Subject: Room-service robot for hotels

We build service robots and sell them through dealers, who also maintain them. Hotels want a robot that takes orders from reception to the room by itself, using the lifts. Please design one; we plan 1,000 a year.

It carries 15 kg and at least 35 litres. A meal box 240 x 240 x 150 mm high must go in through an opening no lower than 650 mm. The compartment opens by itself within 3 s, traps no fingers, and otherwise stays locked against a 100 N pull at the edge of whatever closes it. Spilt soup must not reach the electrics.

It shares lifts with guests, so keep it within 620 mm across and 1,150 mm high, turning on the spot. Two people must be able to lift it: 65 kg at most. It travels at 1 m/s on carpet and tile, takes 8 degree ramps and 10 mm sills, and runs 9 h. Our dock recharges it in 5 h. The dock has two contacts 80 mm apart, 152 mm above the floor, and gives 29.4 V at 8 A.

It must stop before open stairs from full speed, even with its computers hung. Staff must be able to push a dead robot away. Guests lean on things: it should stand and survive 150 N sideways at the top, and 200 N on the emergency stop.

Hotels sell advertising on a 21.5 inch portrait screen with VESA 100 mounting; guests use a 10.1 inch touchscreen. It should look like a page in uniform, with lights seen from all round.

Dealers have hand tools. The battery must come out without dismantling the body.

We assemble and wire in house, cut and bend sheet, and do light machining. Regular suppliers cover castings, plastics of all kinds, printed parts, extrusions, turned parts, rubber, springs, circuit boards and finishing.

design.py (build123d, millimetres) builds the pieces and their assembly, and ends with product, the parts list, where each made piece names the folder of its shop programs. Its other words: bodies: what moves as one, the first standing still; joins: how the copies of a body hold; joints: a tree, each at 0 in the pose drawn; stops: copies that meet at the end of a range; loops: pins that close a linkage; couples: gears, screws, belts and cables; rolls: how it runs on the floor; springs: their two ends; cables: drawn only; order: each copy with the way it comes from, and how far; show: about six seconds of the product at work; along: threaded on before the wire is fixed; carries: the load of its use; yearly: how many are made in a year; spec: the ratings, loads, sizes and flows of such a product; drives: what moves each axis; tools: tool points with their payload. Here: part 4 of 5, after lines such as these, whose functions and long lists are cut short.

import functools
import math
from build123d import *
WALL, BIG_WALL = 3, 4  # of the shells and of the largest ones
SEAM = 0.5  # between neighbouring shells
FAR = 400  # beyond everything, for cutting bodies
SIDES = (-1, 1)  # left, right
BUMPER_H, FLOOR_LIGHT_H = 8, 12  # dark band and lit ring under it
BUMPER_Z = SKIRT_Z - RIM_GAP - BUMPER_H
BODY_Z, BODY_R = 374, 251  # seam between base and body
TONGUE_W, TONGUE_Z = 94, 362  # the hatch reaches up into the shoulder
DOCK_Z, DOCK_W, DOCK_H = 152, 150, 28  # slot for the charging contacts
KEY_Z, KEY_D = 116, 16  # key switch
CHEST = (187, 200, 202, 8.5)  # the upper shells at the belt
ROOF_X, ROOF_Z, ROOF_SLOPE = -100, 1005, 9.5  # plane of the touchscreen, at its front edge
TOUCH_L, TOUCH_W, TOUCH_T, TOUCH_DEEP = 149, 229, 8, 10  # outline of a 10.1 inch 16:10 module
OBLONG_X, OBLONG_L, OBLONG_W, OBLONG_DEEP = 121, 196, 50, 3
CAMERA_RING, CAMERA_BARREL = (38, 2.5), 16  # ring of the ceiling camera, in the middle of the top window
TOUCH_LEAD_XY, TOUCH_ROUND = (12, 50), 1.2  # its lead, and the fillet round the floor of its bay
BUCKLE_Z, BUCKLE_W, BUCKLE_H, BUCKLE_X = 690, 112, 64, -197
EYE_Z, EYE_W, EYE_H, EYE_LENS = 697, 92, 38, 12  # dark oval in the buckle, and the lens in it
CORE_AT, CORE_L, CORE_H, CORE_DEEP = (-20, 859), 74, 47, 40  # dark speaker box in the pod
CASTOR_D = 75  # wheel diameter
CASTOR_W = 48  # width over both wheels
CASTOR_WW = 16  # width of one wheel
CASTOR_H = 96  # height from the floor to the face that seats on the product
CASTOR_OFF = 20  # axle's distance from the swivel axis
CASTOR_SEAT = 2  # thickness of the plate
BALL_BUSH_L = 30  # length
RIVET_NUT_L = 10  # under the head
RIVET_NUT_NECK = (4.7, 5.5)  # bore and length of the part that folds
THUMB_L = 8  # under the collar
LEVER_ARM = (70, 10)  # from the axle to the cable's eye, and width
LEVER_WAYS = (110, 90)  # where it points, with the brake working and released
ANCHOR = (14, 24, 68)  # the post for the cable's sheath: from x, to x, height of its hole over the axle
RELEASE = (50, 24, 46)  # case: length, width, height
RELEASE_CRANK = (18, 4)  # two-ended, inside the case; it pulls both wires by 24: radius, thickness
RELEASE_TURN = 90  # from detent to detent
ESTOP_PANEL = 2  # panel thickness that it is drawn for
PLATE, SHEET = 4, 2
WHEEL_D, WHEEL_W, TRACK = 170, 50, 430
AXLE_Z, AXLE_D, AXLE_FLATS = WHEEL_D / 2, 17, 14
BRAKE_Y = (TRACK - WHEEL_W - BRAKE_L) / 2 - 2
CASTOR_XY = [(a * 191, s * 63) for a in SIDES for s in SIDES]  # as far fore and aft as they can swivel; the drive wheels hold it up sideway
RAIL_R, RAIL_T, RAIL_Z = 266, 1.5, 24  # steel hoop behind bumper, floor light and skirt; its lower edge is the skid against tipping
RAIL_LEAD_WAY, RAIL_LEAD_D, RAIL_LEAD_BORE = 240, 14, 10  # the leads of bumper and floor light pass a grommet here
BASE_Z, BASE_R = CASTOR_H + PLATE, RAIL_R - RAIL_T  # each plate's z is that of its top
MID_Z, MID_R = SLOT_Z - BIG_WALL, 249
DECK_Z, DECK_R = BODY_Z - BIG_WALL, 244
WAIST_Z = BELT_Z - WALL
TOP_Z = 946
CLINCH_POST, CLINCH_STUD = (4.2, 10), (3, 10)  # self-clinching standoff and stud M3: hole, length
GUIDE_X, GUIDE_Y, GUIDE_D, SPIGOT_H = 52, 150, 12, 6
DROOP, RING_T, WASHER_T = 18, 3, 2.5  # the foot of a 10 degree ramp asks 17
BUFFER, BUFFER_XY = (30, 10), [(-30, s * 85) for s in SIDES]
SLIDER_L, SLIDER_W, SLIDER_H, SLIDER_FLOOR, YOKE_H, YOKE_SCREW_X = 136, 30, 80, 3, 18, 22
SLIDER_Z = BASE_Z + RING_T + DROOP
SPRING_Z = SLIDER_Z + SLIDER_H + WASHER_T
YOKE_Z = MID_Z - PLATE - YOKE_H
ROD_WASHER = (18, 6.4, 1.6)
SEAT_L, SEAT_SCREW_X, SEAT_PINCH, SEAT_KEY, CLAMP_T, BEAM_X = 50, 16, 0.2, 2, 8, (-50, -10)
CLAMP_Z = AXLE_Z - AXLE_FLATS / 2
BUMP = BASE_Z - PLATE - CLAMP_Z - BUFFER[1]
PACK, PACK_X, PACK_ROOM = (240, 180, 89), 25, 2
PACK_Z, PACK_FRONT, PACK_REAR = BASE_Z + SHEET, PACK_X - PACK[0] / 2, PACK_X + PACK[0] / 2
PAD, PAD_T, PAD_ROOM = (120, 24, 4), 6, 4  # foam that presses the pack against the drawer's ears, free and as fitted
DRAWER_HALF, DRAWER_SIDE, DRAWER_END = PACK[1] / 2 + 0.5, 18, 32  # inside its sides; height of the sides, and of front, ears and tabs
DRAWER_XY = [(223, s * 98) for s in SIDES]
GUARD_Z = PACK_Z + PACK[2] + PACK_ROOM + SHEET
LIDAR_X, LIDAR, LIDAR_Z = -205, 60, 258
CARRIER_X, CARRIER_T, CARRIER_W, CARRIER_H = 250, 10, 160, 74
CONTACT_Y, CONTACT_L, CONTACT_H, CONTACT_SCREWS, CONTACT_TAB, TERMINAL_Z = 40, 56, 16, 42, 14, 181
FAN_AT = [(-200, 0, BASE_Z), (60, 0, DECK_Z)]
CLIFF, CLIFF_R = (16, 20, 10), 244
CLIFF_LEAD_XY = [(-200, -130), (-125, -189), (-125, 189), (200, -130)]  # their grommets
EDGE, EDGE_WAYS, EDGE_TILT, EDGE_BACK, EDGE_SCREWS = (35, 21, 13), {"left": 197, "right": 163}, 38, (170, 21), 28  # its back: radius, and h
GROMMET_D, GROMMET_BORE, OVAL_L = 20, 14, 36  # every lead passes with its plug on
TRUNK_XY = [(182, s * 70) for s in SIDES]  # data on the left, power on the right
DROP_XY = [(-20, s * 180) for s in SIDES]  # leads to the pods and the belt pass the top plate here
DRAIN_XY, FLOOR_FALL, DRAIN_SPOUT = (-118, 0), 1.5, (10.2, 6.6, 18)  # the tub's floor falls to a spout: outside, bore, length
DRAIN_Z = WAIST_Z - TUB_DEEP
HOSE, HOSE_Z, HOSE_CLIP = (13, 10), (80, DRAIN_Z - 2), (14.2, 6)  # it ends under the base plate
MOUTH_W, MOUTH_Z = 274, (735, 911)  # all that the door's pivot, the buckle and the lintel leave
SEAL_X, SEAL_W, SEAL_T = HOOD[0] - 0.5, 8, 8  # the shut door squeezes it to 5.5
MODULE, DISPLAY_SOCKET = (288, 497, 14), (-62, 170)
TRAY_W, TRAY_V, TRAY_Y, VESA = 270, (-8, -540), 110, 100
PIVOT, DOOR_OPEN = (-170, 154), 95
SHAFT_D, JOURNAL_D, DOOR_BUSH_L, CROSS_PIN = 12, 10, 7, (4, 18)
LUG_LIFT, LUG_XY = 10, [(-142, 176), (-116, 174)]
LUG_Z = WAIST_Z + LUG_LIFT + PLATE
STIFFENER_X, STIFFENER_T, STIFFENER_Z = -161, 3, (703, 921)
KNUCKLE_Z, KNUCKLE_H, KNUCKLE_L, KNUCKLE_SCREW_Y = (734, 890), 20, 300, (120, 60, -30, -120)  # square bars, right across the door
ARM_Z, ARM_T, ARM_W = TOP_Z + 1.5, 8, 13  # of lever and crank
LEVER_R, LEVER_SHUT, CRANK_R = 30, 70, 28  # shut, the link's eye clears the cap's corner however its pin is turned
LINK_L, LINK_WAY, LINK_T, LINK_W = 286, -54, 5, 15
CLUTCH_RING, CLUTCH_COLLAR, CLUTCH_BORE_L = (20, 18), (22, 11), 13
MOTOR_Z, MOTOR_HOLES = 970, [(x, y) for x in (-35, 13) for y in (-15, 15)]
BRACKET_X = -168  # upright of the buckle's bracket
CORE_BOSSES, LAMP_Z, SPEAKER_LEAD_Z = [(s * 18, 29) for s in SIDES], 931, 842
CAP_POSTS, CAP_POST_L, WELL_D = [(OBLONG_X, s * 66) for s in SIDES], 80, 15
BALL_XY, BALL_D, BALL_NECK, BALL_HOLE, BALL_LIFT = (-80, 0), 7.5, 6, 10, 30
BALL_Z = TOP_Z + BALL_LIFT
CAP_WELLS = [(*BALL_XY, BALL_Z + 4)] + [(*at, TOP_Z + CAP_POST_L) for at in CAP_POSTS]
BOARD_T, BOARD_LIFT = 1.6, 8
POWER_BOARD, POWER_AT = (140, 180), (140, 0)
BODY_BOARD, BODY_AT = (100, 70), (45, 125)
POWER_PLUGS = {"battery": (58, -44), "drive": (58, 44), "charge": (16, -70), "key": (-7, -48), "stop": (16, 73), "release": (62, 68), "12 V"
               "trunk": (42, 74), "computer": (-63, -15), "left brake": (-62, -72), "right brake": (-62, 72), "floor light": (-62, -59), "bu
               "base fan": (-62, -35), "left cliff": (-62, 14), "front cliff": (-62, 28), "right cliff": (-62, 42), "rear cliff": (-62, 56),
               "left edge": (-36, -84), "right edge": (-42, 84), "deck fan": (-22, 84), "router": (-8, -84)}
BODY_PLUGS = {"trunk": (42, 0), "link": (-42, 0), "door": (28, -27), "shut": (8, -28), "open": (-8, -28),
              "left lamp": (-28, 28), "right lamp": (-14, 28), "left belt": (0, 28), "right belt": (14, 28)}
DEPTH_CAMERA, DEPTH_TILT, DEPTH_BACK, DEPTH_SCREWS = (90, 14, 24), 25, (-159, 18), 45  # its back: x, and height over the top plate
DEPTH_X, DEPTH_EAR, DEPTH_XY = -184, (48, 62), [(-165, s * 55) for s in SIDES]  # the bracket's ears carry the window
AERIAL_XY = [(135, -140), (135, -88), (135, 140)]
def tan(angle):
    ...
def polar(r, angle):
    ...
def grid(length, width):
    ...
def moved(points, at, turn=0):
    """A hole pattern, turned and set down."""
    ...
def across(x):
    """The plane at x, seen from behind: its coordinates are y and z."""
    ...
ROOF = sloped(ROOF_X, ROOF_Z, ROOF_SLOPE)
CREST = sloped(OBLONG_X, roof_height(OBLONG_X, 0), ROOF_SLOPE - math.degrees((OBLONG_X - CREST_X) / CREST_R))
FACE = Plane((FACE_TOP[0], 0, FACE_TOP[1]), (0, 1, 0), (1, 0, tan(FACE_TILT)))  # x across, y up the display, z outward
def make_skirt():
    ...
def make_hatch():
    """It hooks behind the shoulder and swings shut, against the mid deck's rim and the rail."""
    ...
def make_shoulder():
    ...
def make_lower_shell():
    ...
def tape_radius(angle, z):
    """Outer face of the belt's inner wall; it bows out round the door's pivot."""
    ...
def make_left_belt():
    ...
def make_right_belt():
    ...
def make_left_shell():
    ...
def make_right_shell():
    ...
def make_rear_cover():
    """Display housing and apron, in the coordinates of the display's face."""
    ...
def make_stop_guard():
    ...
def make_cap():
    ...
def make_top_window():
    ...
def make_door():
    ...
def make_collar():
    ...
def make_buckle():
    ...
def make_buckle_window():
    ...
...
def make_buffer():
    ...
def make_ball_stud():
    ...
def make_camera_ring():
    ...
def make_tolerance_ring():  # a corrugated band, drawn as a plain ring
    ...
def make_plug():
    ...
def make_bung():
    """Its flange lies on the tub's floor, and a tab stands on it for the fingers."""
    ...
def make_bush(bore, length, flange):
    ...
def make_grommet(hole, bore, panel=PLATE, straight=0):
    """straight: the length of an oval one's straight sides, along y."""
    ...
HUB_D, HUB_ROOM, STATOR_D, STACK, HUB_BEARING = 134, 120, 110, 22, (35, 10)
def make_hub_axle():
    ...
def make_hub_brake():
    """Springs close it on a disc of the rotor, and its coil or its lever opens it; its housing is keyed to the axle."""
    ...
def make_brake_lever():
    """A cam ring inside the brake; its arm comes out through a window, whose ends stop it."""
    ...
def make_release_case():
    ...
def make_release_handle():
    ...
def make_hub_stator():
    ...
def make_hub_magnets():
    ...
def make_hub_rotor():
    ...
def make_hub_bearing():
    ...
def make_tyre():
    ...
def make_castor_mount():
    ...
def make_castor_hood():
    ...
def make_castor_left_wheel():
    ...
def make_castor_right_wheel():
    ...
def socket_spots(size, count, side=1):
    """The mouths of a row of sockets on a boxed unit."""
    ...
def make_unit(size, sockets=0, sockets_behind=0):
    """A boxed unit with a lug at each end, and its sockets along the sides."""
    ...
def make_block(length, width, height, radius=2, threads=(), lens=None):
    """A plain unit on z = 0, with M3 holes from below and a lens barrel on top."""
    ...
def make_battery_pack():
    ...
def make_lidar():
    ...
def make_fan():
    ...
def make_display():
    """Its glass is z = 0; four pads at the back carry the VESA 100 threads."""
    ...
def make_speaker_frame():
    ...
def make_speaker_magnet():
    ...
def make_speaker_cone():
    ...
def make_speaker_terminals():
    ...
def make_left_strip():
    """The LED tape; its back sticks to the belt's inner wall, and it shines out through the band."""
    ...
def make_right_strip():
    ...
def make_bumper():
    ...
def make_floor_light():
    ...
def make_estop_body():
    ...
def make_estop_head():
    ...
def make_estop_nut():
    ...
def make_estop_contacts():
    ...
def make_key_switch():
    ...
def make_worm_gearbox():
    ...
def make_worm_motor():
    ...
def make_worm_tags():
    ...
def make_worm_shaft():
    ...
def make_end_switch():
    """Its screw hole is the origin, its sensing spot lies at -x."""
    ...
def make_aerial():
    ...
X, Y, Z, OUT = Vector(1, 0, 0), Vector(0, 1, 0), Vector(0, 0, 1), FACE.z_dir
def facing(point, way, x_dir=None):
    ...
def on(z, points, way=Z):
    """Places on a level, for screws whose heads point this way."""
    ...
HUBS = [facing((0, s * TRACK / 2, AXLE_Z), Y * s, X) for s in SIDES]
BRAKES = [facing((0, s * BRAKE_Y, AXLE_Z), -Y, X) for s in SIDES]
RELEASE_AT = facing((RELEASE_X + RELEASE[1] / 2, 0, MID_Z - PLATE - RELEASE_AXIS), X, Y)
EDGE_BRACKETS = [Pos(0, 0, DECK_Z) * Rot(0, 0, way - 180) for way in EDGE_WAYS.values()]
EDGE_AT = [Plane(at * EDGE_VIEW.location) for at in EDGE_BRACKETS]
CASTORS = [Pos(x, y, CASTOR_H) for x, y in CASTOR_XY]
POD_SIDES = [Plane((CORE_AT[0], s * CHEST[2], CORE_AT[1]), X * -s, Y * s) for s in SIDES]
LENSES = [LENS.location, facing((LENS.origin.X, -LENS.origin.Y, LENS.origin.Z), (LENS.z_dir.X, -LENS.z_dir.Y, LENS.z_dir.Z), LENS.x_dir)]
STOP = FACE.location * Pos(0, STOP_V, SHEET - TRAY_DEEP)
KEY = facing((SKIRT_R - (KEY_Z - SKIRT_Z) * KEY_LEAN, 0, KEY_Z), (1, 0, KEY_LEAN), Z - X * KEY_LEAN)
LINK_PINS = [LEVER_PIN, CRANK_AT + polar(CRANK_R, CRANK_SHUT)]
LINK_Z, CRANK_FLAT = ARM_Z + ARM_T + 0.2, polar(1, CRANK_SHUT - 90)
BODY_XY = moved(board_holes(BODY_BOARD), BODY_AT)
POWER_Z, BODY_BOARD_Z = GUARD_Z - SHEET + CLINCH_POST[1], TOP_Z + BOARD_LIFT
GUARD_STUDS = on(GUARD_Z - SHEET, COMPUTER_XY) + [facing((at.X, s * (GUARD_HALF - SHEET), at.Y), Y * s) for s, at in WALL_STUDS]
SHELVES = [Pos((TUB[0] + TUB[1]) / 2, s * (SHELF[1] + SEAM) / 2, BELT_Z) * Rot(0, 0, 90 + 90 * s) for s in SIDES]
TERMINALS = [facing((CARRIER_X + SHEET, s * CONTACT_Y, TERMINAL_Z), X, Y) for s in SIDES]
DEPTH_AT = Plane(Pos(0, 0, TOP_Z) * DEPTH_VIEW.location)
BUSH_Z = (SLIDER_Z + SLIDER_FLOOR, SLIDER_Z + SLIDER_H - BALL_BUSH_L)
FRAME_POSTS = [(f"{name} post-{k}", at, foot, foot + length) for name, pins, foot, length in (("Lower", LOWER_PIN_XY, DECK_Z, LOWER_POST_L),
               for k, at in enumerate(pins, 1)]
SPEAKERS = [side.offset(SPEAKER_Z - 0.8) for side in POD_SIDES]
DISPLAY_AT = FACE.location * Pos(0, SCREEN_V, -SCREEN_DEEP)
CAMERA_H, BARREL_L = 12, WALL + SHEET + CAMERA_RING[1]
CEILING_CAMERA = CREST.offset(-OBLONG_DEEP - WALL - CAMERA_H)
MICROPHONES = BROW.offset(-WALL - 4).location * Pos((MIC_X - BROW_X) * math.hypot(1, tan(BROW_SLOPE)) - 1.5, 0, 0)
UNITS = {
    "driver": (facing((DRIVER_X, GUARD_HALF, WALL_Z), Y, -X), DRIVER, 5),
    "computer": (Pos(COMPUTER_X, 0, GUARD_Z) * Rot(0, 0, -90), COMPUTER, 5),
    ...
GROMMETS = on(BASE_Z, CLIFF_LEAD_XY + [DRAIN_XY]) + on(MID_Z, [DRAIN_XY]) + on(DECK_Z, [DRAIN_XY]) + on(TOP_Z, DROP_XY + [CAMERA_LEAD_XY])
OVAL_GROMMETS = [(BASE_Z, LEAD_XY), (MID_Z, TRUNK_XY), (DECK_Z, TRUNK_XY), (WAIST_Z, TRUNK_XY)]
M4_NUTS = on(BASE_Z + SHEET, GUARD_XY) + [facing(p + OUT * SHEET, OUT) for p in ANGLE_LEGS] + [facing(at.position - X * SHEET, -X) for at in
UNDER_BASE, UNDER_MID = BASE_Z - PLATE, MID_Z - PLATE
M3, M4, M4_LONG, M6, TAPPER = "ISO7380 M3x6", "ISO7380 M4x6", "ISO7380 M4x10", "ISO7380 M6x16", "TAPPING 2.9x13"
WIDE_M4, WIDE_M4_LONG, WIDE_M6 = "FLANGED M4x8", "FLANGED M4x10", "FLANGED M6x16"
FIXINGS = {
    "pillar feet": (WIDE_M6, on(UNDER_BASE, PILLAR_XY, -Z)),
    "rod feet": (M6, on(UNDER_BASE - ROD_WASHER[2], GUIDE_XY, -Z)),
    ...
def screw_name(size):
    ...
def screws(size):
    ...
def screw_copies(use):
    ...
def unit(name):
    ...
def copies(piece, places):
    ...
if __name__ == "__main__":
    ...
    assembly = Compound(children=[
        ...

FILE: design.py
        *copies(make_guide_rod(), [Pos(x, y, UNDER_BASE) for x, y in GUIDE_XY]),  # Guide rod
        *copies(tube(*ROD_WASHER), on(UNDER_BASE, GUIDE_XY, -Z)),  # Rod washer
        *copies(make_yoke(), [Pos(0, s * GUIDE_Y, YOKE_Z) for s in SIDES]),  # Yoke
        *copies(make_slider(), [Pos(0, s * GUIDE_Y, SLIDER_Z) for s in SIDES]),  # Slider
        *copies(make_axle_seat(), [Pos(0, s * GUIDE_Y, CLAMP_Z + SEAT_PINCH) for s in SIDES]),  # Axle seat
        Pos(0, 0, CLAMP_Z - CLAMP_T) * make_clamp_plate(),  # Clamp plate-1
        *copies(make_buffer(), on(CLAMP_Z, BUFFER_XY)),  # Buffer
        *copies(make_ball_bush(), [at for z in BUSH_Z for at in on(z, GUIDE_XY)]),  # Slider bush
        *copies(make_bush_spacer(), on(BUSH_Z[0] + BALL_BUSH_L, GUIDE_XY)),  # Bush spacer
        *copies(tube(24, 13, WASHER_T), on(SPRING_Z - WASHER_T, GUIDE_XY)),  # Spring washer
        *copies(make_stop_ring(), on(BASE_Z, GUIDE_XY)),  # Stop ring
        *copies(make_spring(), on(SPRING_Z, GUIDE_XY)),  # Spring
        *copies(make_hub_axle(), HUBS),  # Hub axle
        *copies(make_hub_stator(), HUBS),  # Hub stator
        *copies(make_hub_brake(), BRAKES),  # Hub brake
        *copies(make_brake_lever(), BRAKES),  # Brake lever
        RELEASE_AT * make_release_case(),  # Release case-1
        RELEASE_AT * make_release_handle(),  # Release handle-1
        *copies(make_hub_bearing(), [at * Pos(0, 0, z) for at in HUBS for z in (-12.5 - HUB_BEARING[1], 12.5)]),  # Hub bearing
        *copies(make_hub_magnets(), HUBS),  # Hub magnets
        *copies(make_hub_rotor(), HUBS),  # Hub rotor
        *copies(make_tyre(), HUBS),  # Tyre
        *copies(make_castor_mount(), CASTORS),  # Castor mount
        *copies(make_castor_hood(), CASTORS),  # Castor hood
        *copies(make_castor_right_wheel(), CASTORS),  # Castor first wheel
        *copies(make_castor_left_wheel(), CASTORS),  # Castor second wheel
        *copies(make_stud(5, 15), on(BASE_Z, CASTOR_SCREW_XY, -Z)),  # Castor stud
        *copies(make_nut(5, 8, 4.7, 1.5), on(CASTOR_H - CASTOR_SEAT, CASTOR_SCREW_XY, -Z)),  # Castor nut
        Pos(0, 0, BASE_Z) * make_pack_drawer(),  # Pack drawer-1
        *copies(make_thumb_screw(), on(PACK_Z, DRAWER_XY)),  # Thumb screw
        Pos(PACK_X, 0, PACK_Z) * make_battery_pack(),  # Battery pack-1
        facing((PACK_FRONT - PAD_ROOM, 0, BASE_Z + DRAWER_END - PAD[1] / 2), X, Y) * make_pack_pad(),  # Pack pad-1
        Pos(0, 0, GUARD_Z) * make_pack_guard(),  # Pack guard-1
        Pos(*POWER_AT, POWER_Z) * make_power_board(),  # Power board-1
        unit("12 V"),  # Converter 12 V-1
        unit("5 V"),  # Converter 5 V-1
        unit("driver"),  # Wheel driver-1
        unit("computer"),  # Navigation computer-1
        unit("router"),  # Router-1
        unit("player"),  # Screen computer-1
        Pos(*BODY_AT, BODY_BOARD_Z) * make_body_board(),  # Body board-1
        *copies(make_stud(*CLINCH_STUD), GUARD_STUDS),  # Guard stud
        *copies(make_nut(3, 5.5, 2.4, 1.6), [at * Pos(0, 0, 2 * SHEET) for at in GUARD_STUDS]),  # Guard nut
        *copies(tube(CLINCH_POST[0], 3, CLINCH_POST[1]), on(GUARD_Z - SHEET, POWER_XY)),  # Clinch standoff
        *copies(make_clinch_nut(), M4_NUTS),  # Clinch nut M4
        *copies(make_standoff(3, BOARD_LIFT), on(TOP_Z, BODY_XY)),  # Board standoff
        Pos(*BALL_XY, TOP_Z) * make_standoff(4, BALL_LIFT),  # Standoff 30-1
        *copies(make_standoff(4, LUG_LIFT), on(WAIST_Z, LUG_XY)),  # Standoff 10
        *copies(make_standoff(4, CAP_POST_L, False), on(TOP_Z, CAP_POSTS)),  # Standoff 80
        Pos(*BALL_XY, BALL_Z) * make_ball_stud(),  # Ball stud-1
        *copies(make_fan(), [Pos(*at) for at in FAN_AT]),  # Fan
        *copies(make_unit(CLIFF), [facing(at + Z * UNDER_BASE, -Z, Z.cross(at)) for at in CLIFF_XY]),  # Cliff sensor
        *copies(make_edge_bracket(), EDGE_BRACKETS),  # Edge bracket
        *copies(make_block(*EDGE, 2, pair(EDGE_SCREWS / 2)), [at.location for at in EDGE_AT]),  # Edge sensor
        *copies(make_grommet(GROMMET_D, GROMMET_BORE), GROMMETS),  # Grommet
        facing(polar(BASE_R, RAIL_LEAD_WAY) + Z * BUMPER_Z, polar(-1, RAIL_LEAD_WAY)) * make_grommet(RAIL_LEAD_D, RAIL_LEAD_BORE, RAIL_T),  # Rail grommet-1
        *copies(make_grommet(GROMMET_D, GROMMET_BORE, straight=OVAL_L - GROMMET_D), [Pos(*at, z) for z, places in OVAL_GROMMETS for at in places]),  # Oval grommet
        Pos(*BALL_XY, CAP_WELLS[0][2] + WALL) * make_grommet(BALL_HOLE, BALL_NECK, WALL),  # Small grommet-1
        Pos(LIDAR_X, 0, LIDAR_Z - SHEET) * make_lidar_cradle(),  # Lidar cradle-1
        Pos(LIDAR_X, 0, LIDAR_Z) * make_lidar(),  # Lidar-1
        Pos(0, 0, MID_Z) * make_baffle(),  # Baffle-1
        facing((CARRIER_X - CARRIER_T, 0, BASE_Z), X, Y) * make_contact_carrier(),  # Contact carrier-1
        *copies(make_charging_contact(), [facing((CARRIER_X, s * CONTACT_Y, DOCK_Z), X, Y) for s in SIDES]),  # Charging contact
        *copies(make_ring_terminal(), TERMINALS),  # Ring terminal
        Location() * make_skirt(),  # Skirt-1
        Location() * make_hatch(),  # Hatch-1
        KEY * make_key_switch(),  # Key switch-1
        KEY * Pos(0, 0, -BIG_WALL - 3.2) * make_nut(KEY_D, 18, 3),  # Key switch nut-1
        Pos(0, 0, BUMPER_Z) * make_bumper(),  # Bumper-1
        Pos(0, 0, BUMPER_Z - FLOOR_LIGHT_H) * make_floor_light(),  # Floor light-1
        Location() * make_shoulder(),  # Shoulder-1
        Location() * make_lower_shell(),  # Lower shell-1
        Location() * make_left_belt(),  # Left belt-1
        Location() * make_right_belt(),  # Right belt-1
        Location() * make_left_strip(),  # Left LED tape-1
        Location() * make_right_strip(),  # Right LED tape-1
        Pos(BRACKET_X, 0, WAIST_Z) * make_buckle_bracket(),  # Buckle bracket-1
        facing((BRACKET_X - SHEET / 2, 0, EYE_Z), -X, Y) * make_block(24, 20, 9, lens=(EYE_LENS, 20)),  # Buckle camera-1
        Location() * make_buckle(),  # Buckle-1
        facing((BUCKLE_X + 1, 0, EYE_Z), -X, Y) * make_buckle_window(),  # Buckle window-1
        Location() * make_left_shell(),  # Left shell-1
        Location() * make_right_shell(),  # Right shell-1
        Location() * make_left_pod(),  # Left pod-1
        Location() * make_right_pod(),  # Right pod-1
        *copies(make_pod_lens(), LENSES),  # Pod lens
        *copies(make_block(30, 12, 5), [side.location * Pos(0, LAMP_Z - CORE_AT[1], 0) for side in POD_SIDES]),  # Pod lamp
        *copies(make_speaker_box(), [side.location for side in POD_SIDES]),  # Speaker box
        *copies(make_speaker_frame(), [flange.location for flange in SPEAKERS]),  # Speaker frame
        *copies(make_speaker_magnet(), [flange.location for flange in SPEAKERS]),  # Speaker magnet
        *copies(make_speaker_cone(), [flange.location for flange in SPEAKERS]),  # Speaker cone
        *copies(make_speaker_terminals(), [flange.location for flange in SPEAKERS]),  # Speaker terminals
        *copies(make_tray_angle(), ANGLE_AT),  # Tray angle
        TRAY_FRONT.location * make_display_tray(),  # Display tray-1
        DISPLAY_AT * make_display(),  # Display-1
        FACE.location * make_rear_cover(),  # Rear cover-1
        FACE.location * make_stop_guard(),  # Stop guard-1
        STOP * make_estop_body(),  # Stop button body-1
        STOP * make_estop_head(),  # Stop button head-1
        STOP * Pos(0, 0, ESTOP_PANEL - 2 * SHEET) * make_estop_nut(),  # Stop button nut-1
        STOP * make_estop_contacts(),  # Stop button contacts-1
        Pos(0, 0, DECK_Z) * make_stop_prop(),  # Stop prop-1
        Location() * make_tub(),  # Tub-1
        Pos(*DRAIN_XY, DRAIN_Z + WALL) * make_bung(),  # Bung-1
        Pos(*DRAIN_XY, HOSE_Z[0]) * tube(*HOSE, HOSE_Z[1] - HOSE_Z[0]),  # Drain hose-1
        Pos(*DRAIN_XY, HOSE_Z[1] - 2 * HOSE_CLIP[1]) * tube(HOSE_CLIP[0], HOSE[0] - 0.4, HOSE_CLIP[1]),  # Hose clip-1
        *copies(make_shelf(), SHELVES),  # Shelf
        Location() * make_hood(),  # Hood-1
        *copies(make_plug(), [plane.location for plane in PLUGS]),  # Plug
        facing((SEAL_X, 0, sum(MOUTH_Z) / 2), -X, Y) * make_door_seal(),  # Door seal-1
        Location() * make_door(),  # Door-1
        Location() * make_collar(),  # Collar-1
        across(STIFFENER_X).location * make_stiffener(),  # Stiffener-1
        *copies(make_knuckle(), [Pos(*PIVOT, z) for z in KNUCKLE_Z]),  # Knuckle
        Pos(*PIVOT, SHAFT_Z) * make_door_shaft(),  # Door shaft-1
        Pos(*PIVOT, LUG_Z - PLATE) * make_pivot_lug(),  # Pivot lug-1
        *copies(make_bush(JOURNAL_D, DOOR_BUSH_L, 18), on(LUG_Z, [PIVOT]) + on(TOP_Z, [PIVOT, CRANK_AT])),  # Door bush
        *copies(make_spring_pin(*CROSS_PIN), [facing((PIVOT[0] + CROSS_PIN[1] / 2, PIVOT[1], z), X, Z) for z in CROSS_PIN_Z]),  # Spring pin
        Pos(*PIVOT, ARM_Z) * Rot(0, 0, LEVER_SHUT) * make_lever(),  # Lever-1
        facing(CRANK_AT + Z * CLUTCH_Z, Z, CRANK_FLAT) * make_clutch_hub(),  # Clutch hub-1
        facing(CRANK_AT + CRANK_FLAT * (CLUTCH_COLLAR[0] / 2) + Z * (CLUTCH_Z + CLUTCH_SCREW_Z), CRANK_FLAT) * make_set_screw(5, 8),  # Set screw-1
        Pos(CRANK_AT + Z * ARM_Z) * make_tolerance_ring(),  # Tolerance ring-1
        Pos(CRANK_AT + Z * ARM_Z) * Rot(0, 0, CRANK_SHUT) * make_crank(),  # Crank-1
        Pos(sum(LINK_PINS, Vector()) / 2 + Z * LINK_Z) * Rot(0, 0, LINK_WAY) * make_link(),  # Link-1
        *copies(make_link_pin(), [Pos(at + Z * (ARM_Z + ARM_T)) * Rot(0, 0, LINK_WAY + 90) for at in LINK_PINS]),  # Link pin
        *copies(make_nut(6, 10, 5.2, 1.8), on(TOP_Z - PLATE, DOOR_STOP_XY, -Z)),  # Stop nut
        MOTOR.location * make_motor_bracket(),  # Motor bracket-1
        MOTOR.location * make_worm_gearbox(),  # Door gearbox-1
        MOTOR.location * make_worm_motor(),  # Door motor-1
        MOTOR.location * make_worm_tags(),  # Door motor tags-1
        facing(MOTOR.origin, -Z, CRANK_FLAT) * make_worm_shaft(),  # Door motor shaft-1
        *copies(make_end_switch(), [Pos(at + Z * TOP_Z) * Rot(0, 0, way) for at, way in zip(SENSOR_XY, SENSOR_WAYS)]),  # End switch
        Pos(0, 0, TOP_Z) * make_camera_bracket(),  # Camera bracket-1
        DEPTH_AT.location * make_block(*DEPTH_CAMERA, 2, pair(DEPTH_SCREWS / 2)),  # Depth camera-1
        across(DEPTH_X - SHEET).location * Pos(0, TOP_Z, 0) * make_camera_window(),  # Camera window-1
        *copies(make_aerial(), on(TOP_Z, AERIAL_XY)),  # Aerial
        *copies(make_nut(6, 10, 3), on(TOP_Z - PLATE, AERIAL_XY, -Z)),  # Aerial nut
        Location() * make_cap(),  # Cap-1
        ROOF.location * Pos(TOUCH_L / 2 - 0.8, 0, -TOUCH_DEEP) * make_block(TOUCH_L, TOUCH_W, TOUCH_T, 3),  # Touchscreen-1
        CREST.offset(-OBLONG_DEEP).location * Pos(-0.2, 0, 0) * make_top_window(),  # Top window-1
        CEILING_CAMERA.location * make_block(30, 30, CAMERA_H, lens=(CAMERA_BARREL, BARREL_L)),  # Ceiling camera-1
        CREST.offset(SHEET - OBLONG_DEEP).location * make_camera_ring(),  # Camera ring-1
        MICROPHONES * make_block(14, 125, 4),  # Microphone array-1
        *screws("ISO7380 M3x5"),  # Button screw M3x5
        *screws(M3),  # Button screw M3x6
        *screws("ISO7380 M3x10"),  # Button screw M3x10
        *screws(M4),  # Button screw M4x6
        *screws("ISO7380 M4x8"),  # Button screw M4x8
        *screws(M4_LONG),  # Button screw M4x10
        *screws("ISO7380 M5x16"),  # Button screw M5x16
        *screws(M6),  # Button screw M6x16
        *screws(WIDE_M4),  # Flanged screw M4x8
        *screws(WIDE_M4_LONG),  # Flanged screw M4x10
        *screws("FLANGED M4x16"),  # Flanged screw M4x16
        *screws("FLANGED M4x20"),  # Flanged screw M4x20
        *screws(WIDE_M6),  # Flanged screw M6x16
        *screws("COIN M4x16"),  # Coin screw M4x16
        *screws("ISO4762 M6x16"),  # Cap screw M6x16
        *screws("ISO4762 M6x65"),  # Cap screw M6x65
        *screws("TAPPING 2.9x6.5"),  # Tapping screw 2.9x6.5
        *screws("TAPPING 2.9x9.5"),  # Tapping screw 2.9x9.5
        *screws(TAPPER),  # Tapping screw 2.9x13
        *screws("TAPPING 3.5x32"),  # Tapping screw 3.5x32
    ])


# ================================================================ the product
def made(material, finish, *names):
    return {name: {"folder": name.lower().replace(" ", "_"), "material": material, "finish": finish} for name in names}


def bought(name, finish, grams, **more):
    return {"bought": name, "finish": finish, "grams": grams, **more}


def thread(d, start, end, male=False, pitch=None):
    return {"male": male, "d": d, "pitch": pitch or {3: 0.5, 4: 0.7, 6: 1}[d], "from": list(start), "to": list(end)}


def standoff(d, length, male=True):
    deep = min(2.5 * d, length - 1.5)
    threads = [thread(d, (0, 0, 0), (0, 0, -2 * d if male else deep), male), thread(d, (0, 0, length), (0, 0, length - deep))]
    return bought(f"hexagon standoff M{d} x {length}, {'male and female' if male else 'female'}", "nickel", round(length * d * d * 0.022, 1), material="brass", threads=threads)


def screw(size):
    kind = {"FLANGED": "flanged button screw ISO 7380-2", "COIN": "panel screw with coin slot"}.get(size.split()[0])
    if not kind:
        return {"bought": size}
    d, length = map(int, size.split("M")[-1].split("x"))
    return bought(f"{kind} M{d} x {length}, 10.9, with nylon patch", ZINC, round(0.005 * d * d * (length + 3 * d), 1), material="steel",
                  threads=[thread(d, (0, 0, 0), (0, 0, -length), True)])


def numbers(name, first, last=None):
    """Copies 1 to first, or first to last."""
    return [f"{name}-{k}" for k in (range(first, last + 1) if last else range(1, first + 1))]


def put(pieces, way=Z, travel=FAR, **more):
    return {"put": [pieces] if isinstance(pieces, str) else pieces, "from": list(way), "travel": travel, **more}


def put_by(pieces, *moves):
    return {"put": pieces, "path": [list(move) for move in moves]}


def fix(use):
    size, places = FIXINGS[use]
    return put(screw_copies(use), Plane(places[0]).z_dir, float(size.split("x")[1]) + 4)


def group(name, *steps):
    return {"group": name, "steps": list(steps)}


WHITE, BLACK, ZINC, ANODISED = "#eceeea plastic", "black plastic", "zinc steel", "anodised aluminium"
LIT, TINTED = "#6fb4ff plastic", "#14141c plastic"
HUB = "hub servo motor 6.5 inch, 24 V 150 W, 5 N m rated, 12 N m peak, 200 rpm, Hall sensors and 4096 count encoder, solid tyre 170 x 50, spring-applied brake 6 N m, coil 18-30 V, with hand release"
HAND_RELEASE = "quarter-turn release handle for two Bowden cables, 24 mm stroke, with detents and 1 NC contact"
CASTOR = "twin-wheel castor 75 x 48, plate 60 x 60, 75 kg"
WORM = "worm gear motor 12 V 10 rpm, 3.5 N m, 58 x 40, shaft 8 mm"
E_STOP = "emergency stop button 22 mm, 40 mm head, twist release, 2 NC"
SPEAKER = "full-range loudspeaker 40 x 40 x 18, 4 ohm, 3 W"
KEY_SWITCH = "key switch 16 mm, 30 V 8 A, off and on"
TAPE = "LED tape 12 V 5 W, blue, 10 mm, self-adhesive"
CEILING = "infrared camera module, USB 5 V, with M16 x 0.5 barrel and panel ring"

PIECES = {
    **made("ABS", WHITE, "Skirt", "Hatch", "Shoulder", "Lower shell", "Left shell", "Right shell", "Rear cover", "Door", "Collar", "Buckle", "Left pod", "Right pod"),
    **made("ABS", "light grey plastic", "Tub", "Hood", "Shelf"),

    **made("PC-ABS", "#4b4e4a plastic", "Cap"),
    **made("ABS", "#c8203c plastic", "Stop guard"),
    **made("ABS", "#161a38 plastic", "Speaker box"),
    **made("PC", LIT, "Left belt", "Right belt"),
    **made("acrylic", LIT, "Pod lens"),
    **made("acrylic", TINTED, "Top window", "Buckle window", "Camera window"),
    **made("acetal (POM)", BLACK, "Contact carrier"),
    **made("brass C260", "nickel", "Charging contact"),
    **made("mild steel S235", ZINC, "Base plate", "Clamp plate", "Pivot lug", "Lever", "Crank", "Link"),
    **made("steel DC01", ZINC, "Rail", "Pack guard", "Lidar cradle", "Display tray", "Tray angle", "Stop prop", "Edge bracket", "Buckle bracket", "Camera bracket", "Motor bracket"),
    **made("aluminium 5052-H32", "black anodised aluminium", "Mid deck", "Upper deck", "Baffle"),
    **made("aluminium 5052-H32", ANODISED, "Waist plate", "Top plate", "Stiffener", "Pack drawer"),
    **made("aluminium 6061-T6", ANODISED, "Pillar", "Stub post", "Slider", "Yoke", "Axle seat", "Knuckle"),
    **made("aluminium 6063-T6", ANODISED, "Lower post", "Upper post"),
    **made("aluminium 6063-T6", "aluminium", "Bush spacer"),
    **made("hardened shaft steel", "ground steel", "Guide rod"),
    **made("stainless steel 303", "stainless steel", "Clutch hub"),
    **made("alloy steel 42CrMo4", "blackened steel", "Door shaft"),
    **made("brass C360", "brass", "Link pin"),
    **made("spring steel", "blackened steel", "Spring"),
    **made("rubber NBR", "black rubber", "Stop ring"),
    **made("foam", "dark grey foam", "Door seal", "Pack pad"),
    **made("FR4", "green", "Power board", "Body board"),
    "Hub axle": bought(HUB, "steel", 150, material="steel"),
    "Hub stator": bought(HUB, "copper", 1350, material="steel"),
    "Hub brake": bought(HUB, "blackened steel", 600, material="steel"),
    "Brake lever": bought(HUB, ZINC, 65, material="steel"),
    "Release case": bought(HAND_RELEASE, BLACK, 90, material="pa6"),
    "Release handle": bought(HAND_RELEASE, "yellow paint", 40, material="zinc alloy"),
    "Hub bearing": bought(HUB, "steel", 40, material="steel"),
    "Hub magnets": bought(HUB, "nickel", 280, material="steel"),
    "Hub rotor": bought(HUB, "black paint", 800, material="aluminium"),
    "Tyre": bought(HUB, "black rubber", 480, material="polyurethane"),
    "Castor mount": bought(CASTOR, ZINC, 116.1, material="zinc steel"),
    "Castor hood": bought(CASTOR, BLACK, 55, material="pa6"),
    "Castor first wheel": bought(CASTOR, "grey plastic", 38, material="pa6"),
    "Castor second wheel": bought(CASTOR, "grey plastic", 38, material="pa6"),
    "Castor nut": {"bought": "ISO7040 M5"},
    "Spring washer": {"bought": "ISO7089 M12"},
    "Rod washer": bought("large washer ISO 7093 M6, 18 x 1.6", ZINC, 2.79, material="zinc steel"),
    "Slider bush": bought("linear ball bush LM12UU, 12 x 21 x 30, 410 N", "steel", 32, material="bearing steel"),
    "Buffer": bought("self-adhesive polyurethane buffer 30 x 10", "black rubber", 6.3, material="polyurethane"),
    "Door bush": bought("flanged plain bush 10 x 12 x 7, flange 18, plastic", "grey plastic", 0.6, material="acetal"),
    "Spring pin": bought("slotted spring pin ISO 8752 4 x 18, heavy duty, 11.24 kN", "oiled spring steel", 1.05, material="spring steel"),
    "Frame pin": bought("slotted spring pin ISO 8752 3 x 10, heavy duty, 6.32 kN", "oiled spring steel", 0.33, material="spring steel"),
    "Tolerance ring": bought("tolerance ring 18 x 20 x 8, slips at 6 N m", "stainless steel", 1, material="spring steel"),
    "Set screw": {"bought": "ISO4026 M5x8"},
    "Stop nut": {"bought": "ISO7040 M6"},
    "Aerial nut": {"bought": "ISO4035 M6"},
    "Castor stud": {"bought": "STUD M5x15"},
    "Guard stud": {"bought": "STUD M3x10"},
    "Guard nut": {"bought": "ISO10511 M3"},
    "Clinch standoff": {"bought": "STANDOFF M3x10"},
    "Thumb screw": bought("knurled thumb screw M4 x 8, with collar, head 16 x 9.5, with nylon patch", "stainless steel", 8.4, material="stainless steel 303",
                          threads=[thread(4, (0, 0, 0), (0, 0, -THUMB_L), True)]),
    "Clinch nut M4": {"bought": "CLINCH M4"},
    "Rivet nut": bought("blind rivet nut M4, flat head, sheet 0.5-3", ZINC, 1.38, material="zinc steel", threads=[thread(4, (0, 0, -RIVET_NUT_NECK[1]), (0, 0, -RIVET_NUT_L))]),
    "Ring terminal": bought("tubular crimp lug for 2.5 mm2, hole M4", "tin", 1.2, material="tinned copper"),
    "Ball stud": bought("ball stud 7.5 with M4 x 6 thread", ZINC, 4.8, material="zinc steel", threads=[thread(4, (0, 0, 0), (0, 0, -6), True)]),
    "Plug": bought("rubber blanking plug, hole 10, panel 3", "grey rubber", 0.4, material="rubber"),
    "Grommet": bought("rubber grommet, hole 20, bore 14, panel 4", "black rubber", 2, material="rubber"),
    "Oval grommet": bought("oval rubber grommet, hole 20 x 36, bore 14 x 30, panel 4", "black rubber", 3.3, material="rubber"),
    "Small grommet": bought("rubber grommet, hole 10, bore 6, panel 3", "black rubber", 0.7, material="rubber"),
    "Rail grommet": bought("rubber grommet, hole 14, bore 10, panel 1.5", "black rubber", 0.8, material="rubber"),
    "Bung": bought("silicone bung with pull tab, hole 7", "grey rubber", 1.6, material="silicone"),
    "Drain hose": bought(f"silicone hose 10 x 13, {HOSE_Z[1] - HOSE_Z[0]} long", "grey rubber", 22, material="silicone"),
    "Hose clip": bought("stepless hose clip 13, band 6", "stainless steel", 1.6, material="stainless steel 304"),
    "Board standoff": standoff(3, BOARD_LIFT),
    **{f"Standoff {length}": standoff(4, length) for length in (LUG_LIFT, BALL_LIFT)},
    f"Standoff {CAP_POST_L}": standoff(4, CAP_POST_L, False),
    "Battery pack": bought("lithium-ion battery pack 7S8P, 25.2 V 25.6 Ah, 30 A, with protection board and thermistor", "blue plastic", 4200),
    "Wheel driver": bought("two-channel servo driver 24 V, 2 x 15 A, CAN", ANODISED, 430),
    "Navigation computer": bought("fanless computer 12 V 15 W, with inertial unit, CAN and serial port", "black paint", 950),
    "Screen computer": bought("Android computer 12 V 5 W, with two display outputs and a 2 x 3 W amplifier", "black paint", 220),
    "Router": bought("4G and wireless router 12 V 3 W", "black paint", 210),
    "Converter 12 V": bought("DC-DC converter 18-36 V to 12 V, 10 A", ANODISED, 130),
    "Converter 5 V": bought("DC-DC converter 18-36 V to 5 V, 3 A", ANODISED, 90),
    "Fan": bought("fan 60 x 15, 12 V 1 W", BLACK, 45),
    "Cliff sensor": bought("infrared range sensor 5 V", BLACK, 6),
    "Edge sensor": bought("time-of-flight range sensor 5 V 0.35 W, 8 m, 250 Hz, with switching output", BLACK, 6,
                          threads=[thread(3, (x, y, 0), (x, y, 6)) for x, y in pair(EDGE_SCREWS / 2)]),
    "Lidar": bought("time-of-flight lidar, 270 degrees, 20 m, 12 V 4 W", BLACK, 250, threads=[thread(3, (x, y, 0), (x, y, 6)) for x, y in LIDAR_HOLES]),
    "Depth camera": bought("depth camera, USB 5 V 2 W", BLACK, 60, threads=[thread(3, (x, y, 0), (x, y, 6)) for x, y in pair(DEPTH_SCREWS / 2)]),
    "Buckle camera": bought("camera module, USB 5 V", BLACK, 10),
    "Ceiling camera": bought(CEILING, BLACK, 16, threads=[thread(CAMERA_BARREL, (0, 0, CAMERA_H), (0, 0, CAMERA_H + BARREL_L), True, 0.5)]),
    "Camera ring": bought(CEILING, "black anodised aluminium", 5.6, material="aluminium", threads=[thread(CAMERA_BARREL, (0, 0, 0), (0, 0, CAMERA_RING[1]), False, 0.5)]),
    "Microphone array": bought("linear array of 4 microphones, USB 5 V", "green", 12),
    "Touchscreen": bought("touchscreen 10.1 inch, 12 V 3 W", "#2b2f4a plastic", 330),
    "Display": bought("open-frame LCD 21.5 inch, 1080 x 1920, 12 V 18 W, VESA 100", "#aab4b4 plastic", 2900,
                      threads=[thread(4, (x, y, -MODULE[2]), (x, y, 8 - MODULE[2])) for x, y in grid(VESA, VESA)]),
    "Speaker frame": bought(SPEAKER, ZINC, 27, material="zinc steel"),
    "Speaker magnet": bought(SPEAKER, "black ferrite", 16, material="hard ferrite"),
    "Speaker cone": bought(SPEAKER, "black paper", 0.8, material="paper", flexible=True),
    "Speaker terminals": bought(SPEAKER, "tin", 0.38, material="tinned brass on fibre board"),
    "Pod lamp": bought("LED module 12 V 0.7 W, blue, self-adhesive", "white plastic", 4),
    "Left LED tape": bought(TAPE + ", left", "white plastic", 14),
    "Right LED tape": bought(TAPE + ", right", "white plastic", 14),
    "Floor light": bought("LED strip in a soft PVC sleeve 6 x 12, 12 V 8 W, blue, 1.7 m", "#4a5cff plastic", 150, material="PVC"),
    "Bumper": bought("safety edge 11 x 8, 1.7 m, with switch strip and 8k2 end resistor", "#161a38 rubber", 170, material="rubber"),
    "Aerial": bought("stub aerial, M6 foot", BLACK, 9, threads=[thread(6, (0, 0, 0), (0, 0, -8), True)]),
    "End switch": bought("flat inductive proximity switch 5 V, 3 mm", "yellow plastic", 5),
    "Key switch": bought(KEY_SWITCH, "chrome", 25, material="zinc alloy", threads=[thread(KEY_D, (0, 0, 0), (0, 0, -14), True, 1)]),
    "Key switch nut": bought(KEY_SWITCH, "nickel", 1.8, material="brass", threads=[thread(KEY_D, (0, 0, 0), (0, 0, 3), False, 1)]),
    "Stop button body": bought(E_STOP, BLACK, 14, material="pa6", threads=[thread(22, (0, 0, -13), (0, 0, -0.5), True, 1.5)]),
    "Stop button head": bought(E_STOP, "red plastic", 14, material="pa6"),
    "Stop button nut": bought(E_STOP, "grey plastic", 4, material="pa6", threads=[thread(22, (0, 0, -8), (0, 0, -2), False, 1.5)]),
    "Stop button contacts": bought(E_STOP, "grey plastic", 28, material="pa6"),
    "Door gearbox": bought(WORM, "zinc alloy", 230, material="zinc alloy", threads=[thread(4, (x, y, 0), (x, y, -6)) for x, y in MOTOR_HOLES]),
    "Door motor": bought(WORM, "nickel", 160, material="nickel steel"),
    "Door motor tags": bought(WORM, "brass", 0.22, material="brass"),
    "Door motor shaft": bought(WORM, "steel", 18.7, material="steel"),
    **{screw_name(size): screw(size) for size, _ in FIXINGS.values()},
}

SIDE_NAMES = list(zip((1, 2), SIDES, ("left", "right")))
CORNERS = list(zip(range(1, 5), CASTOR_XY, ("front left", "front right", "rear left", "rear right")))


def two(name, k, start=0):
    """The pair of copies that belongs to side or corner k."""
    return numbers(name, start + 2 * k - 1, start + 2 * k)


def rollers(k):
    return [f"Castor first wheel-{k}", f"Castor second wheel-{k}"]


def hub_motor(k):
    return [f"{part}-{k}" for part in ("Hub axle", "Hub stator", "Hub brake", "Brake lever", "Hub magnets", "Hub rotor", "Tyre")] + two("Hub bearing", k)


BODIES = {
    "frame": ["Base plate-1"],
    "axle": ["Clamp plate-1", *screw_copies("axle")] + [copy for part, count in (
        ("Slider", 2), ("Axle seat", 2), ("Buffer", 2), ("Hub axle", 2), ("Hub stator", 2), ("Hub brake", 2), ("Hub bearing", 4), ("Slider bush", 8), ("Bush spacer", 4), ("Spring washer", 4))
        for copy in numbers(part, count)],
    **{f"{side} wheel": [f"{part}-{k}" for part in ("Hub rotor", "Hub magnets", "Tyre")] for k, _, side in SIDE_NAMES},
    **{f"{side} brake lever": [f"Brake lever-{k}"] for k, _, side in SIDE_NAMES},
    "release handle": ["Release handle-1"],
    **{f"{corner} castor": [f"Castor hood-{k}"] for k, _, corner in CORNERS},
    **{f"{corner} roller {n}": [copy] for k, _, corner in CORNERS for n, copy in enumerate(rollers(k), 1)},
    "door": ["Door-1", "Collar-1", "Stiffener-1", "Door shaft-1", "Lever-1", "Link pin-1", *numbers("Knuckle", 2), *numbers("Spring pin", 3), *screw_copies("door"), *screw_copies("knuckles"), *screw_copies("link pin 1")],
    # The crank slips on its tolerance ring under overload only; here it is one body with the motor's shaft
    "crank": ["Crank-1", "Tolerance ring-1", "Clutch hub-1", "Set screw-1", "Door motor shaft-1", "Link pin-2", *screw_copies("link pin 2")],
    "link": ["Link-1"],
}

LEVER_SWING = LEVER_WAYS[0] - LEVER_WAYS[1]
JOINTS = [
    # The floor holds the axle against its springs
    {"name": "suspension", "type": "slide", "on": "frame", "moves": "axle", "at": [0, -GUIDE_Y, SLIDER_Z + SLIDER_H / 2], "axis": [0, 0, 1], "range": [-DROOP, BUMP], "holds_by": "load"},
    *[{"name": f"{side} wheel", "type": "hinge", "on": "axle", "moves": f"{side} wheel", "at": [0, s * TRACK / 2, AXLE_Z], "axis": [0, -1, 0]} for _, s, side in SIDE_NAMES],
    {"name": "brake release", "type": "hinge", "on": "frame", "moves": "release handle", "at": list(RELEASE_AT.position), "axis": [-1, 0, 0], "range": [0, RELEASE_TURN],
     "holds_by": ["Release case-1", "Release handle-1"]},
    *[{"name": f"{side} brake lever", "type": "hinge", "on": "axle", "moves": f"{side} brake lever", "at": [0, s * BRAKE_Y, AXLE_Z], "axis": [0, 1, 0], "range": [0, LEVER_SWING]}
      for _, s, side in SIDE_NAMES],
    *[{"name": f"{corner} swivel", "type": "hinge", "on": "frame", "moves": f"{corner} castor", "at": [x, y, CASTOR_H - 20], "axis": [0, 0, 1]} for _, (x, y), corner in CORNERS],
    *[{"name": f"{corner} roller {n}", "type": "hinge", "on": f"{corner} castor", "moves": f"{corner} roller {n}", "at": [x + CASTOR_OFF, y + s * (CASTOR_W - CASTOR_WW) / 2, CASTOR_D / 2], "axis": [0, -1, 0]}
      for _, (x, y), corner in CORNERS for n, s in enumerate(SIDES, 1)],
    {"name": "door crank", "type": "hinge", "on": "frame", "moves": "crank", "at": list(CRANK_AT + Z * MOTOR_Z), "axis": [0, 0, -1], "range": [0, CRANK_SWING]},
    {"name": "link", "type": "hinge", "on": "crank", "moves": "link", "at": list(LINK_PINS[1] + Z * (LINK_Z + LINK_T / 2)), "axis": [0, 0, 1]},
    {"name": "door", "type": "hinge", "on": "frame", "moves": "door", "at": [*PIVOT, sum(STIFFENER_Z) / 2], "axis": [0, 0, -1], "range": [0, DOOR_OPEN]},
]

PRESSED_IN = {"Base plate-1": numbers("Castor stud", 16), "Pack guard-1": numbers("Guard stud", 8) + numbers("Clinch standoff", 6) + numbers("Clinch nut M4", 4),
              "Display tray-1": numbers("Clinch nut M4", 5, 8), **{f"Charging contact-{k}": [f"Clinch nut M4-{8 + k}"] for k in (1, 2)},
              **{post: two("Frame pin", k) for k, (post, *_) in enumerate(FRAME_POSTS, 1)}}

JOINS = [
    ["Rail-1", "Base plate-1", "weld"], ["Rivet nut-1", "Rail-1", "crimp"], ["Small grommet-1", "Ball stud-1", "snap"],
    ["Door bush-1", "Pivot lug-1", "press"], ["Door bush-2", "Top plate-1", "press"], ["Door bush-3", "Top plate-1", "press"],
    *[[f"Spring pin-{n}", piece, "press"] for n, hub in enumerate(("Knuckle-1", "Knuckle-2", "Lever-1"), 1) for piece in (hub, "Door shaft-1")],
    ["Tolerance ring-1", "Clutch hub-1", "press"], ["Tolerance ring-1", "Crank-1", "press"],
    ["Bung-1", "Tub-1", "press"], ["Drain hose-1", "Tub-1", "clamp"], ["Hose clip-1", "Drain hose-1", "clamp"],
    *[[copy, "Tub-1", "rests"] for copy in numbers("Shelf", 2)],
    # Studs and nuts are clinched into their sheet
    *[[copy, sheet, "press"] for sheet, fasteners in PRESSED_IN.items() for copy in fasteners],
    *[[copy, seat, "glue"] for part, count, seat in (("Stop ring", 4, "Base plate-1"), ("Buffer", 2, "Clamp plate-1")) for copy in numbers(part, count)],
    *[[a, b, "glue"] for a, b in (
        ("Pack pad-1", "Pack drawer-1"), ("Bumper-1", "Rail-1"), ("Floor light-1", "Rail-1"), ("Left LED tape-1", "Left belt-1"), ("Right LED tape-1", "Right belt-1"),
        ("Buckle camera-1", "Buckle bracket-1"), ("Buckle window-1", "Buckle-1"), ("Pod lens-1", "Left pod-1"), ("Pod lens-2", "Right pod-1"),
        ("Pod lamp-1", "Left shell-1"), ("Pod lamp-2", "Right shell-1"), ("Door seal-1", "Hood-1"), ("Collar-1", "Door-1"), ("Camera window-1", "Camera bracket-1"),
        ("Touchscreen-1", "Cap-1"), ("Ceiling camera-1", "Cap-1"), ("Microphone array-1", "Cap-1"))],
]


def pinned_posts(first):
    """Four frame posts, each with a pin pressed into both ends."""
    posts = [post for post, *_ in FRAME_POSTS[first:first + 4]]
    return [step for post in posts for step in (group(post, put(post), put(PRESSED_IN[post][0], -Z), put(PRESSED_IN[post][1])), put(f"@{post}"))]


HATCH_SWING = {"at": [BODY_R - 0.5, 0, TONGUE_Z + SEAM / 2], "axis": [0, -1, 0], "angle": 6}
# The base is built and plugged up while it is open from above; the pack goes in last.
# Service: a coin undoes the hatch, behind which lie the brakes' release, the fuses, and the sockets of power board and wheel driver.
# With two plugs pulled and two thumb screws out, the drawer brings out the pack and the charging contacts. A service charger fits the charge socket.
# The four screws under the stub posts are reached through the hatch. With them out and the trunks unplugged, all from the shoulder up lifts off as one,
# and skirt and lidar come off upward.
# With the camera's ring and the top window off, two screws free the cap; with the lever's link pin unscrewed, the door then opens by hand without power.
# Side shells and display are unscrewed behind the plugs in the hood; wheels and castors from below.
ORDER = [
    put("Base plate-1"), put("Rail-1", -Z), put("Rivet nut-1", X), put(numbers("Castor stud", 16)),
    put(numbers("Oval grommet", 2) + numbers("Grommet", 5)),
    put(numbers("Cliff sensor", 4), -Z), fix("cliff sensors"),
    put(numbers("Pillar", 4)), fix("pillar feet"),
    put("Fan-1"), fix("fan 0"),
    group("guard", put("Pack guard-1"), put(numbers("Guard stud", 2) + numbers("Clinch standoff", 6), -Z), put(numbers("Guard stud", 3, 4), -Y, 20), put(numbers("Guard stud", 5, 8), Y, 20),
          put(numbers("Clinch nut M4", 4)), put("Navigation computer-1"), put(numbers("Guard nut", 2)), put("Wheel driver-1", Y), put(numbers("Guard nut", 3, 4), Y),
          put(["Converter 12 V-1", "Converter 5 V-1"], -Y), put(numbers("Guard nut", 5, 8), -Y), put("Power board-1"), fix("power board")),
    put("@guard"), fix("guard"),
    *[put([f"Castor mount-{k}", f"Castor hood-{k}", *rollers(k)], -Z) for k in range(1, 5)],
    *[put_by(numbers("Castor nut", 16)[k::2], -Z * 9.2, Y * 30 * s, -Z * FAR) for k, s in enumerate(SIDES)],
    put(numbers("Stop ring", 4)),
    *[step for k, s, side in SIDE_NAMES for step in (
        group(f"{side} suspension", put(f"Slider-{k}"), put(two("Slider bush", k)), put(two("Bush spacer", k)), put(two("Slider bush", k, 4)),
              put(two("Spring washer", k)), put(two("Guide rod", k)), put(two("Spring", k)), put(f"Yoke-{k}")),
        put(f"@{side} suspension"))],
    fix("rod heads"), put(numbers("Rod washer", 4), -Z), fix("rod feet"),
    put(numbers("Axle seat", 2), -Z), *[put(hub_motor(k), -Z) for k in (1, 2)],
    group("beam", put("Clamp plate-1"), put(numbers("Buffer", 2))), put("@beam", -Z), fix("axle"),
    group("mid deck", put("Mid deck-1"), put(two("Oval grommet", 2) + ["Grommet-6"]), put(numbers("Stub post", 4)), fix("stub feet"), put("Baffle-1"), fix("baffle"),
          put("Lidar cradle-1", -Z), fix("cradle"), put("Lidar-1"), fix("lidar"), put(["Release case-1", "Release handle-1"], -Z), fix("release")),
    put("@mid deck"), fix("pillar heads"), fix("yokes"),
    put("Skirt-1"), fix("skirt"),
    put("Bumper-1", -Z), put("Floor light-1", -Z), put("Rail grommet-1", polar(-1, RAIL_LEAD_WAY), 12),
    group("upper deck", put("Upper deck-1"), put(two("Oval grommet", 3) + ["Grommet-7"]), *pinned_posts(0), fix("lower posts"), put("Router-1"), fix("router"), put("Fan-2"), fix("fan 1"),
          *[step for k, at in enumerate(EDGE_AT, 1) for step in (
              group(f"edge sensor {k}", put(f"Edge bracket-{k}"), put(f"Edge sensor-{k}", at.z_dir), fix(f"edge sensor {k}")), put(f"@edge sensor {k}"))], fix("edge brackets")),
    put("@upper deck"), fix("upper deck"),
    put("Shoulder-1"), fix("shoulder"), put("Stop prop-1"), fix("prop"),
    group("waist", put("Waist plate-1"), put(two("Oval grommet", 4)), *pinned_posts(4), fix("upper posts"), put(numbers("Tray angle", 2)), fix("lower angles"), put(numbers("Standoff 10", 2))),
    put("@waist"), fix("waist"),
    put("Lower shell-1"),
    *[step for side in ("Left", "Right") for step in (group(f"{side} belt", put(f"{side} belt-1"), put(f"{side} LED tape-1")), put(f"@{side} belt"))],
    fix("belts"),
    put("Pivot lug-1"), fix("lug"), put("Door bush-1"),
    group("buckle", put("Buckle bracket-1"), put("Buckle camera-1", -X), put("Buckle-1", -X), fix("buckle"), put("Buckle window-1", -X)),
    put("@buckle"), fix("buckle bracket"),
    group("display", put("Display tray-1"), put(PRESSED_IN["Display tray-1"], OUT), put("Stop guard-1", OUT), put(["Stop button body-1", "Stop button head-1"], OUT),
          put("Stop button nut-1", -OUT), put("Stop button contacts-1", -OUT), put("Display-1", OUT), fix("display"), put("Rear cover-1", OUT), fix("rear cover")),
    put("@display", X), put_by(screw_copies("tray low"), -OUT * 60, Z * FAR),
    group("tub", put("Tub-1"), put("Drain hose-1", -Z), put("Hose clip-1", -Z), put("Bung-1")),
    put("@tub", travel=2 * FAR), put(numbers("Shelf", 2)),
    group("door", put("Door shaft-1"), put("Knuckle-1", -Z), put("Knuckle-2"), put(numbers("Spring pin", 2), X), put("Stiffener-1", X), fix("knuckles"), put("Door-1", -X), fix("door"), put("Collar-1", -X)),
    put("@door"),
    *[step for (k, s, side), lens in zip(SIDE_NAMES, LENSES) for step in (
        group(f"{side} speaker", put(f"Speaker box-{k}"), put([f"Speaker {part}-{k}" for part in ("frame", "magnet", "cone", "terminals")], Y * -s), fix(f"speaker {s}")),
        group(f"{side} shell", put(f"{side.title()} shell-1"), put(f"Pod lamp-{k}", Y * s), put(f"@{side} speaker", Y * s), fix(f"speaker box {s}"),
              put(f"{side.title()} pod-1", Y * s), fix(f"pod {s}"), put(f"Pod lens-{k}", Plane(lens).z_dir)),
        put(f"@{side} shell", Y * s), fix(f"shell {s}"))],
    group("hood", put("Hood-1"), put("Door seal-1", -X), *[put(f"Plug-{n}", plane.z_dir, 10) for n, plane in enumerate(PLUGS, 1)]),
    put("@hood"), fix("liner"),
    group("top", put("Top plate-1"), put(numbers("Grommet", 8, 10)), put(numbers("Door bush", 2, 3)), fix("door stops"), put(numbers("Stop nut", 2), -Z),
          group("depth camera", put("Camera bracket-1"), put("Depth camera-1", -DEPTH_AT.y_dir), fix("depth camera"), put("Camera window-1", -X)),
          put("@depth camera"), fix("camera bracket"), put(numbers("End switch", 2)), fix("end switches"),
          put(numbers("Board standoff", 4)), put("Screen computer-1"), fix("player"), put(numbers("Aerial", 3)), put(numbers("Aerial nut", 3), -Z),
          put(["Standoff 30-1", *numbers("Standoff 80", 2)]), fix("cap feet"), put("Ball stud-1")),
    put("@top"), fix("top plate"),
    put_by(numbers("Tray angle", 3, 4), -X * 12, Z * FAR), fix("tray high"), fix("upper angles"),
    put("Body board-1"), fix("body board"),
    put("Lever-1"), put("Spring pin-3", X, 30),
    group("crank", put("Clutch hub-1"), put("Tolerance ring-1", -Z), put("Crank-1", -Z)),
    put("@crank"), put("Link-1"), put(numbers("Link pin", 2)), fix("link pin 1"), fix("link pin 2"),
    group("door motor", put("Motor bracket-1"), put(["Door gearbox-1", "Door motor-1", "Door motor tags-1", "Door motor shaft-1"]), fix("motor")),
    put("@door motor"), fix("motor foot"), put_by(["Set screw-1"], CRANK_FLAT * 40, Z * FAR),
    group("cap", put("Cap-1"), put("Small grommet-1"), put("Touchscreen-1"), put("Ceiling camera-1", -CREST.z_dir), put("Microphone array-1", -Z)),
    put("@cap"), fix("cap"), put("Top window-1", CREST.z_dir), put("Camera ring-1", CREST.z_dir),
    group("drawer", put("Pack drawer-1"), put("Pack pad-1", X, 20), put("Contact carrier-1", X), fix("carrier"),
          *[step for name in numbers("Charging contact", 2) for step in (group(name, put(name), put(PRESSED_IN[name], -X)), put(f"@{name}", X))],
          fix("contacts"), put(numbers("Ring terminal", 2), X), fix("terminals"), put("Battery pack-1")),
    put("@drawer", X), put_by(numbers("Thumb screw", 2), Z * 12, X * FAR),
    group("hatch", put("Hatch-1"), put("Key switch-1", Plane(KEY).z_dir), put("Key switch nut-1", -Plane(KEY).z_dir)),
    {**put_by(["@hatch"], -Z * 5, X * FAR), "turn": HATCH_SWING}, fix("hatch"),
]


BEND, UNDER_TOP = 3.4, 934  # bend radius in diameters; the lane between hood and top plate


def cable(d, finish, *corners, sprung=0, bend=BEND):
    """A lead along straight runs between corners, which are rounded; so many of its first points ride on the axle."""
    points = [Vector(p) for p in corners]
    ways = [(b - a).normalized() for a, b in zip(points, points[1:])]
    marks = [(points[0], ways[0])]
    for p, u, v in zip(points[1:], ways, ways[1:]):
        setback = bend * d * tan(u.get_angle(v) / 2)
        marks += [(p - u * setback, u), (p + v * setback, v)]
    marks.append((points[-1], ways[-1]))
    marks = [m for k, m in enumerate(marks) if k == 0 or (m[0] - marks[k - 1][0]).length > 0.5]
    return {"d": d, "finish": finish, "through": [["axle" if k < sprung else "frame", [round(v, 2) for v in p], [round(v, 3) for v in way]] for k, (p, way) in enumerate(marks)]}


def spot(place, point):
    return (place * Pos(point)).position


def socket(name, k, out, side=1):
    """The last run of a lead into socket k of a boxed unit."""
    place, size, *counts = UNITS[name]
    mouth = socket_spots(size, counts[side < 0], side)[k]
    return [spot(place, mouth + Y * side * out), spot(place, mouth)]


def drop(name, k, out, z, side=1):
    """The same, from a lane at height z."""
    corner, mouth = socket(name, k, out, side)
    return [Vector(corner.X, corner.Y, z), corner, mouth]


def power_plug(name, z, pole=0):
    x, y = moved([POWER_PLUGS[name]], POWER_AT)[0].X + pole, POWER_PLUGS[name][1]
    return [(x, y, z), (x, y, POWER_Z + BOARD_T)]


def body_plug(name, z, pole=0):
    at = moved([BODY_PLUGS[name]], BODY_AT)[0]
    return [(at.X + pole, at.Y, z), (at.X + pole, at.Y, BODY_BOARD_Z + BOARD_T)]


def riser(side, dx, dy, *heights):
    """Corners on the line through the grommets of one trunk."""
    x, y = TRUNK_XY[side > 0]
    return [(x + dx, y + dy, z) for z in heights]


def light_lead(name, s, z, dx, dy):
    """From a lamp or tape on side s, under the top plate and up through its right hole."""
    x, y = DROP_XY[1][0] + dx, DROP_XY[1][1] + dy
    lamp = (CORE_AT[0], s * CHEST[2], z) if z == LAMP_Z else (x, s * tape_radius(90, z), z)
    over = [] if s > 0 else [(x, -150, UNDER_TOP), (x, y, UNDER_TOP)] if z == LAMP_Z else [(x, -y, z), (x, -y, UNDER_TOP), (x, y, UNDER_TOP)]
    return cable(2.5, WIRE, lamp, *(over or [(x, y, z)]), (x, y, 985), *body_plug(name, 985))


def floor_lead(name, k, offset, z, *corners):
    """From under the base plate, up through the grommet of cliff sensor k, and past the suspension to the power board."""
    at, low = Vector(CLIFF_LEAD_XY[k]) + Vector(offset), Vector(corners[-1]).Z
    past = [[], [(-95, -118, z), (56, -84, z)], [(-95, 126, z)], [(130, -108, z), (124, 20, z)]][k]
    return cable(3, WIRE, *corners, at + Z * low, at + Z * z, *past, *power_plug(name, z))


def cliff_tail(k):
    """The first runs from a cliff sensor; those in front and behind lead round a castor."""
    at, z = CLIFF_XY[k], Z * (UNDER_BASE - 8.5)
    inward = lambda by, aside=0: at - at.normalized() * by - Y * aside + z
    return [inward(CLIFF[1] / 2)] + ([inward(24)] if abs(at.Y) > 1 else [inward(19, 9), inward(19, 105)])


def bowden(k, s, side):
    """The sheath from a brake's post to the release's case, and the wire at its two ends."""
    post, case = spot(BRAKES[k - 1], (ANCHOR[1], ANCHOR[2], 0)), spot(RELEASE_AT, (s * RELEASE[0] / 2, 0, -RELEASE[1] / 2))
    sheath = cable(5, WIRE, post, post + X * 90, (160, s * BRAKE_Y, 240), case + Y * s * 95, case, sprung=2, bend=10)
    eye, tip = spot(BRAKES[k - 1], polar(LEVER_ARM[0], LEVER_WAYS[0])) + X * (LEVER_ARM[1] / 2), case - Y * s * (RELEASE[0] / 2 - RELEASE_CRANK[0])
    ends = [[body, [round(v, 2) for v in at], list(way)] for body, at, way in ((f"{side} brake lever", eye, X), ("axle", post - X * (ANCHOR[1] - ANCHOR[0]), X), ("release handle", tip, Y * -s))]
    return [sheath, {"d": 1.5, "finish": "steel", "through": ends[:2] + sheath["through"] + ends[2:]}]


DRIVER_TOP, CONVERTER_TOP = (socket(name, 0, 0)[1].Z for name in ("driver", "12 V"))  # the mouths of their sockets
WIRE, RED, DATA = "black rubber", "red plastic", "grey plastic"
SENSOR_TAILS = [[at + polar(r, way) + Z * (TOP_Z + 3.3) for r in (5, 17)] for at, way in zip(SENSOR_XY, SENSOR_WAYS)]
DISPLAY_PLUG = spot(DISPLAY_AT, (DISPLAY_SOCKET[0], DISPLAY_SOCKET[1] + 10, -MODULE[2] - 5.5))
TOUCH_PLUG = Vector(*TOUCH_LEAD_XY, ROOF_Z + (TOUCH_LEAD_XY[0] - ROOF_X) * tan(ROOF_SLOPE) - TOUCH_DEEP)
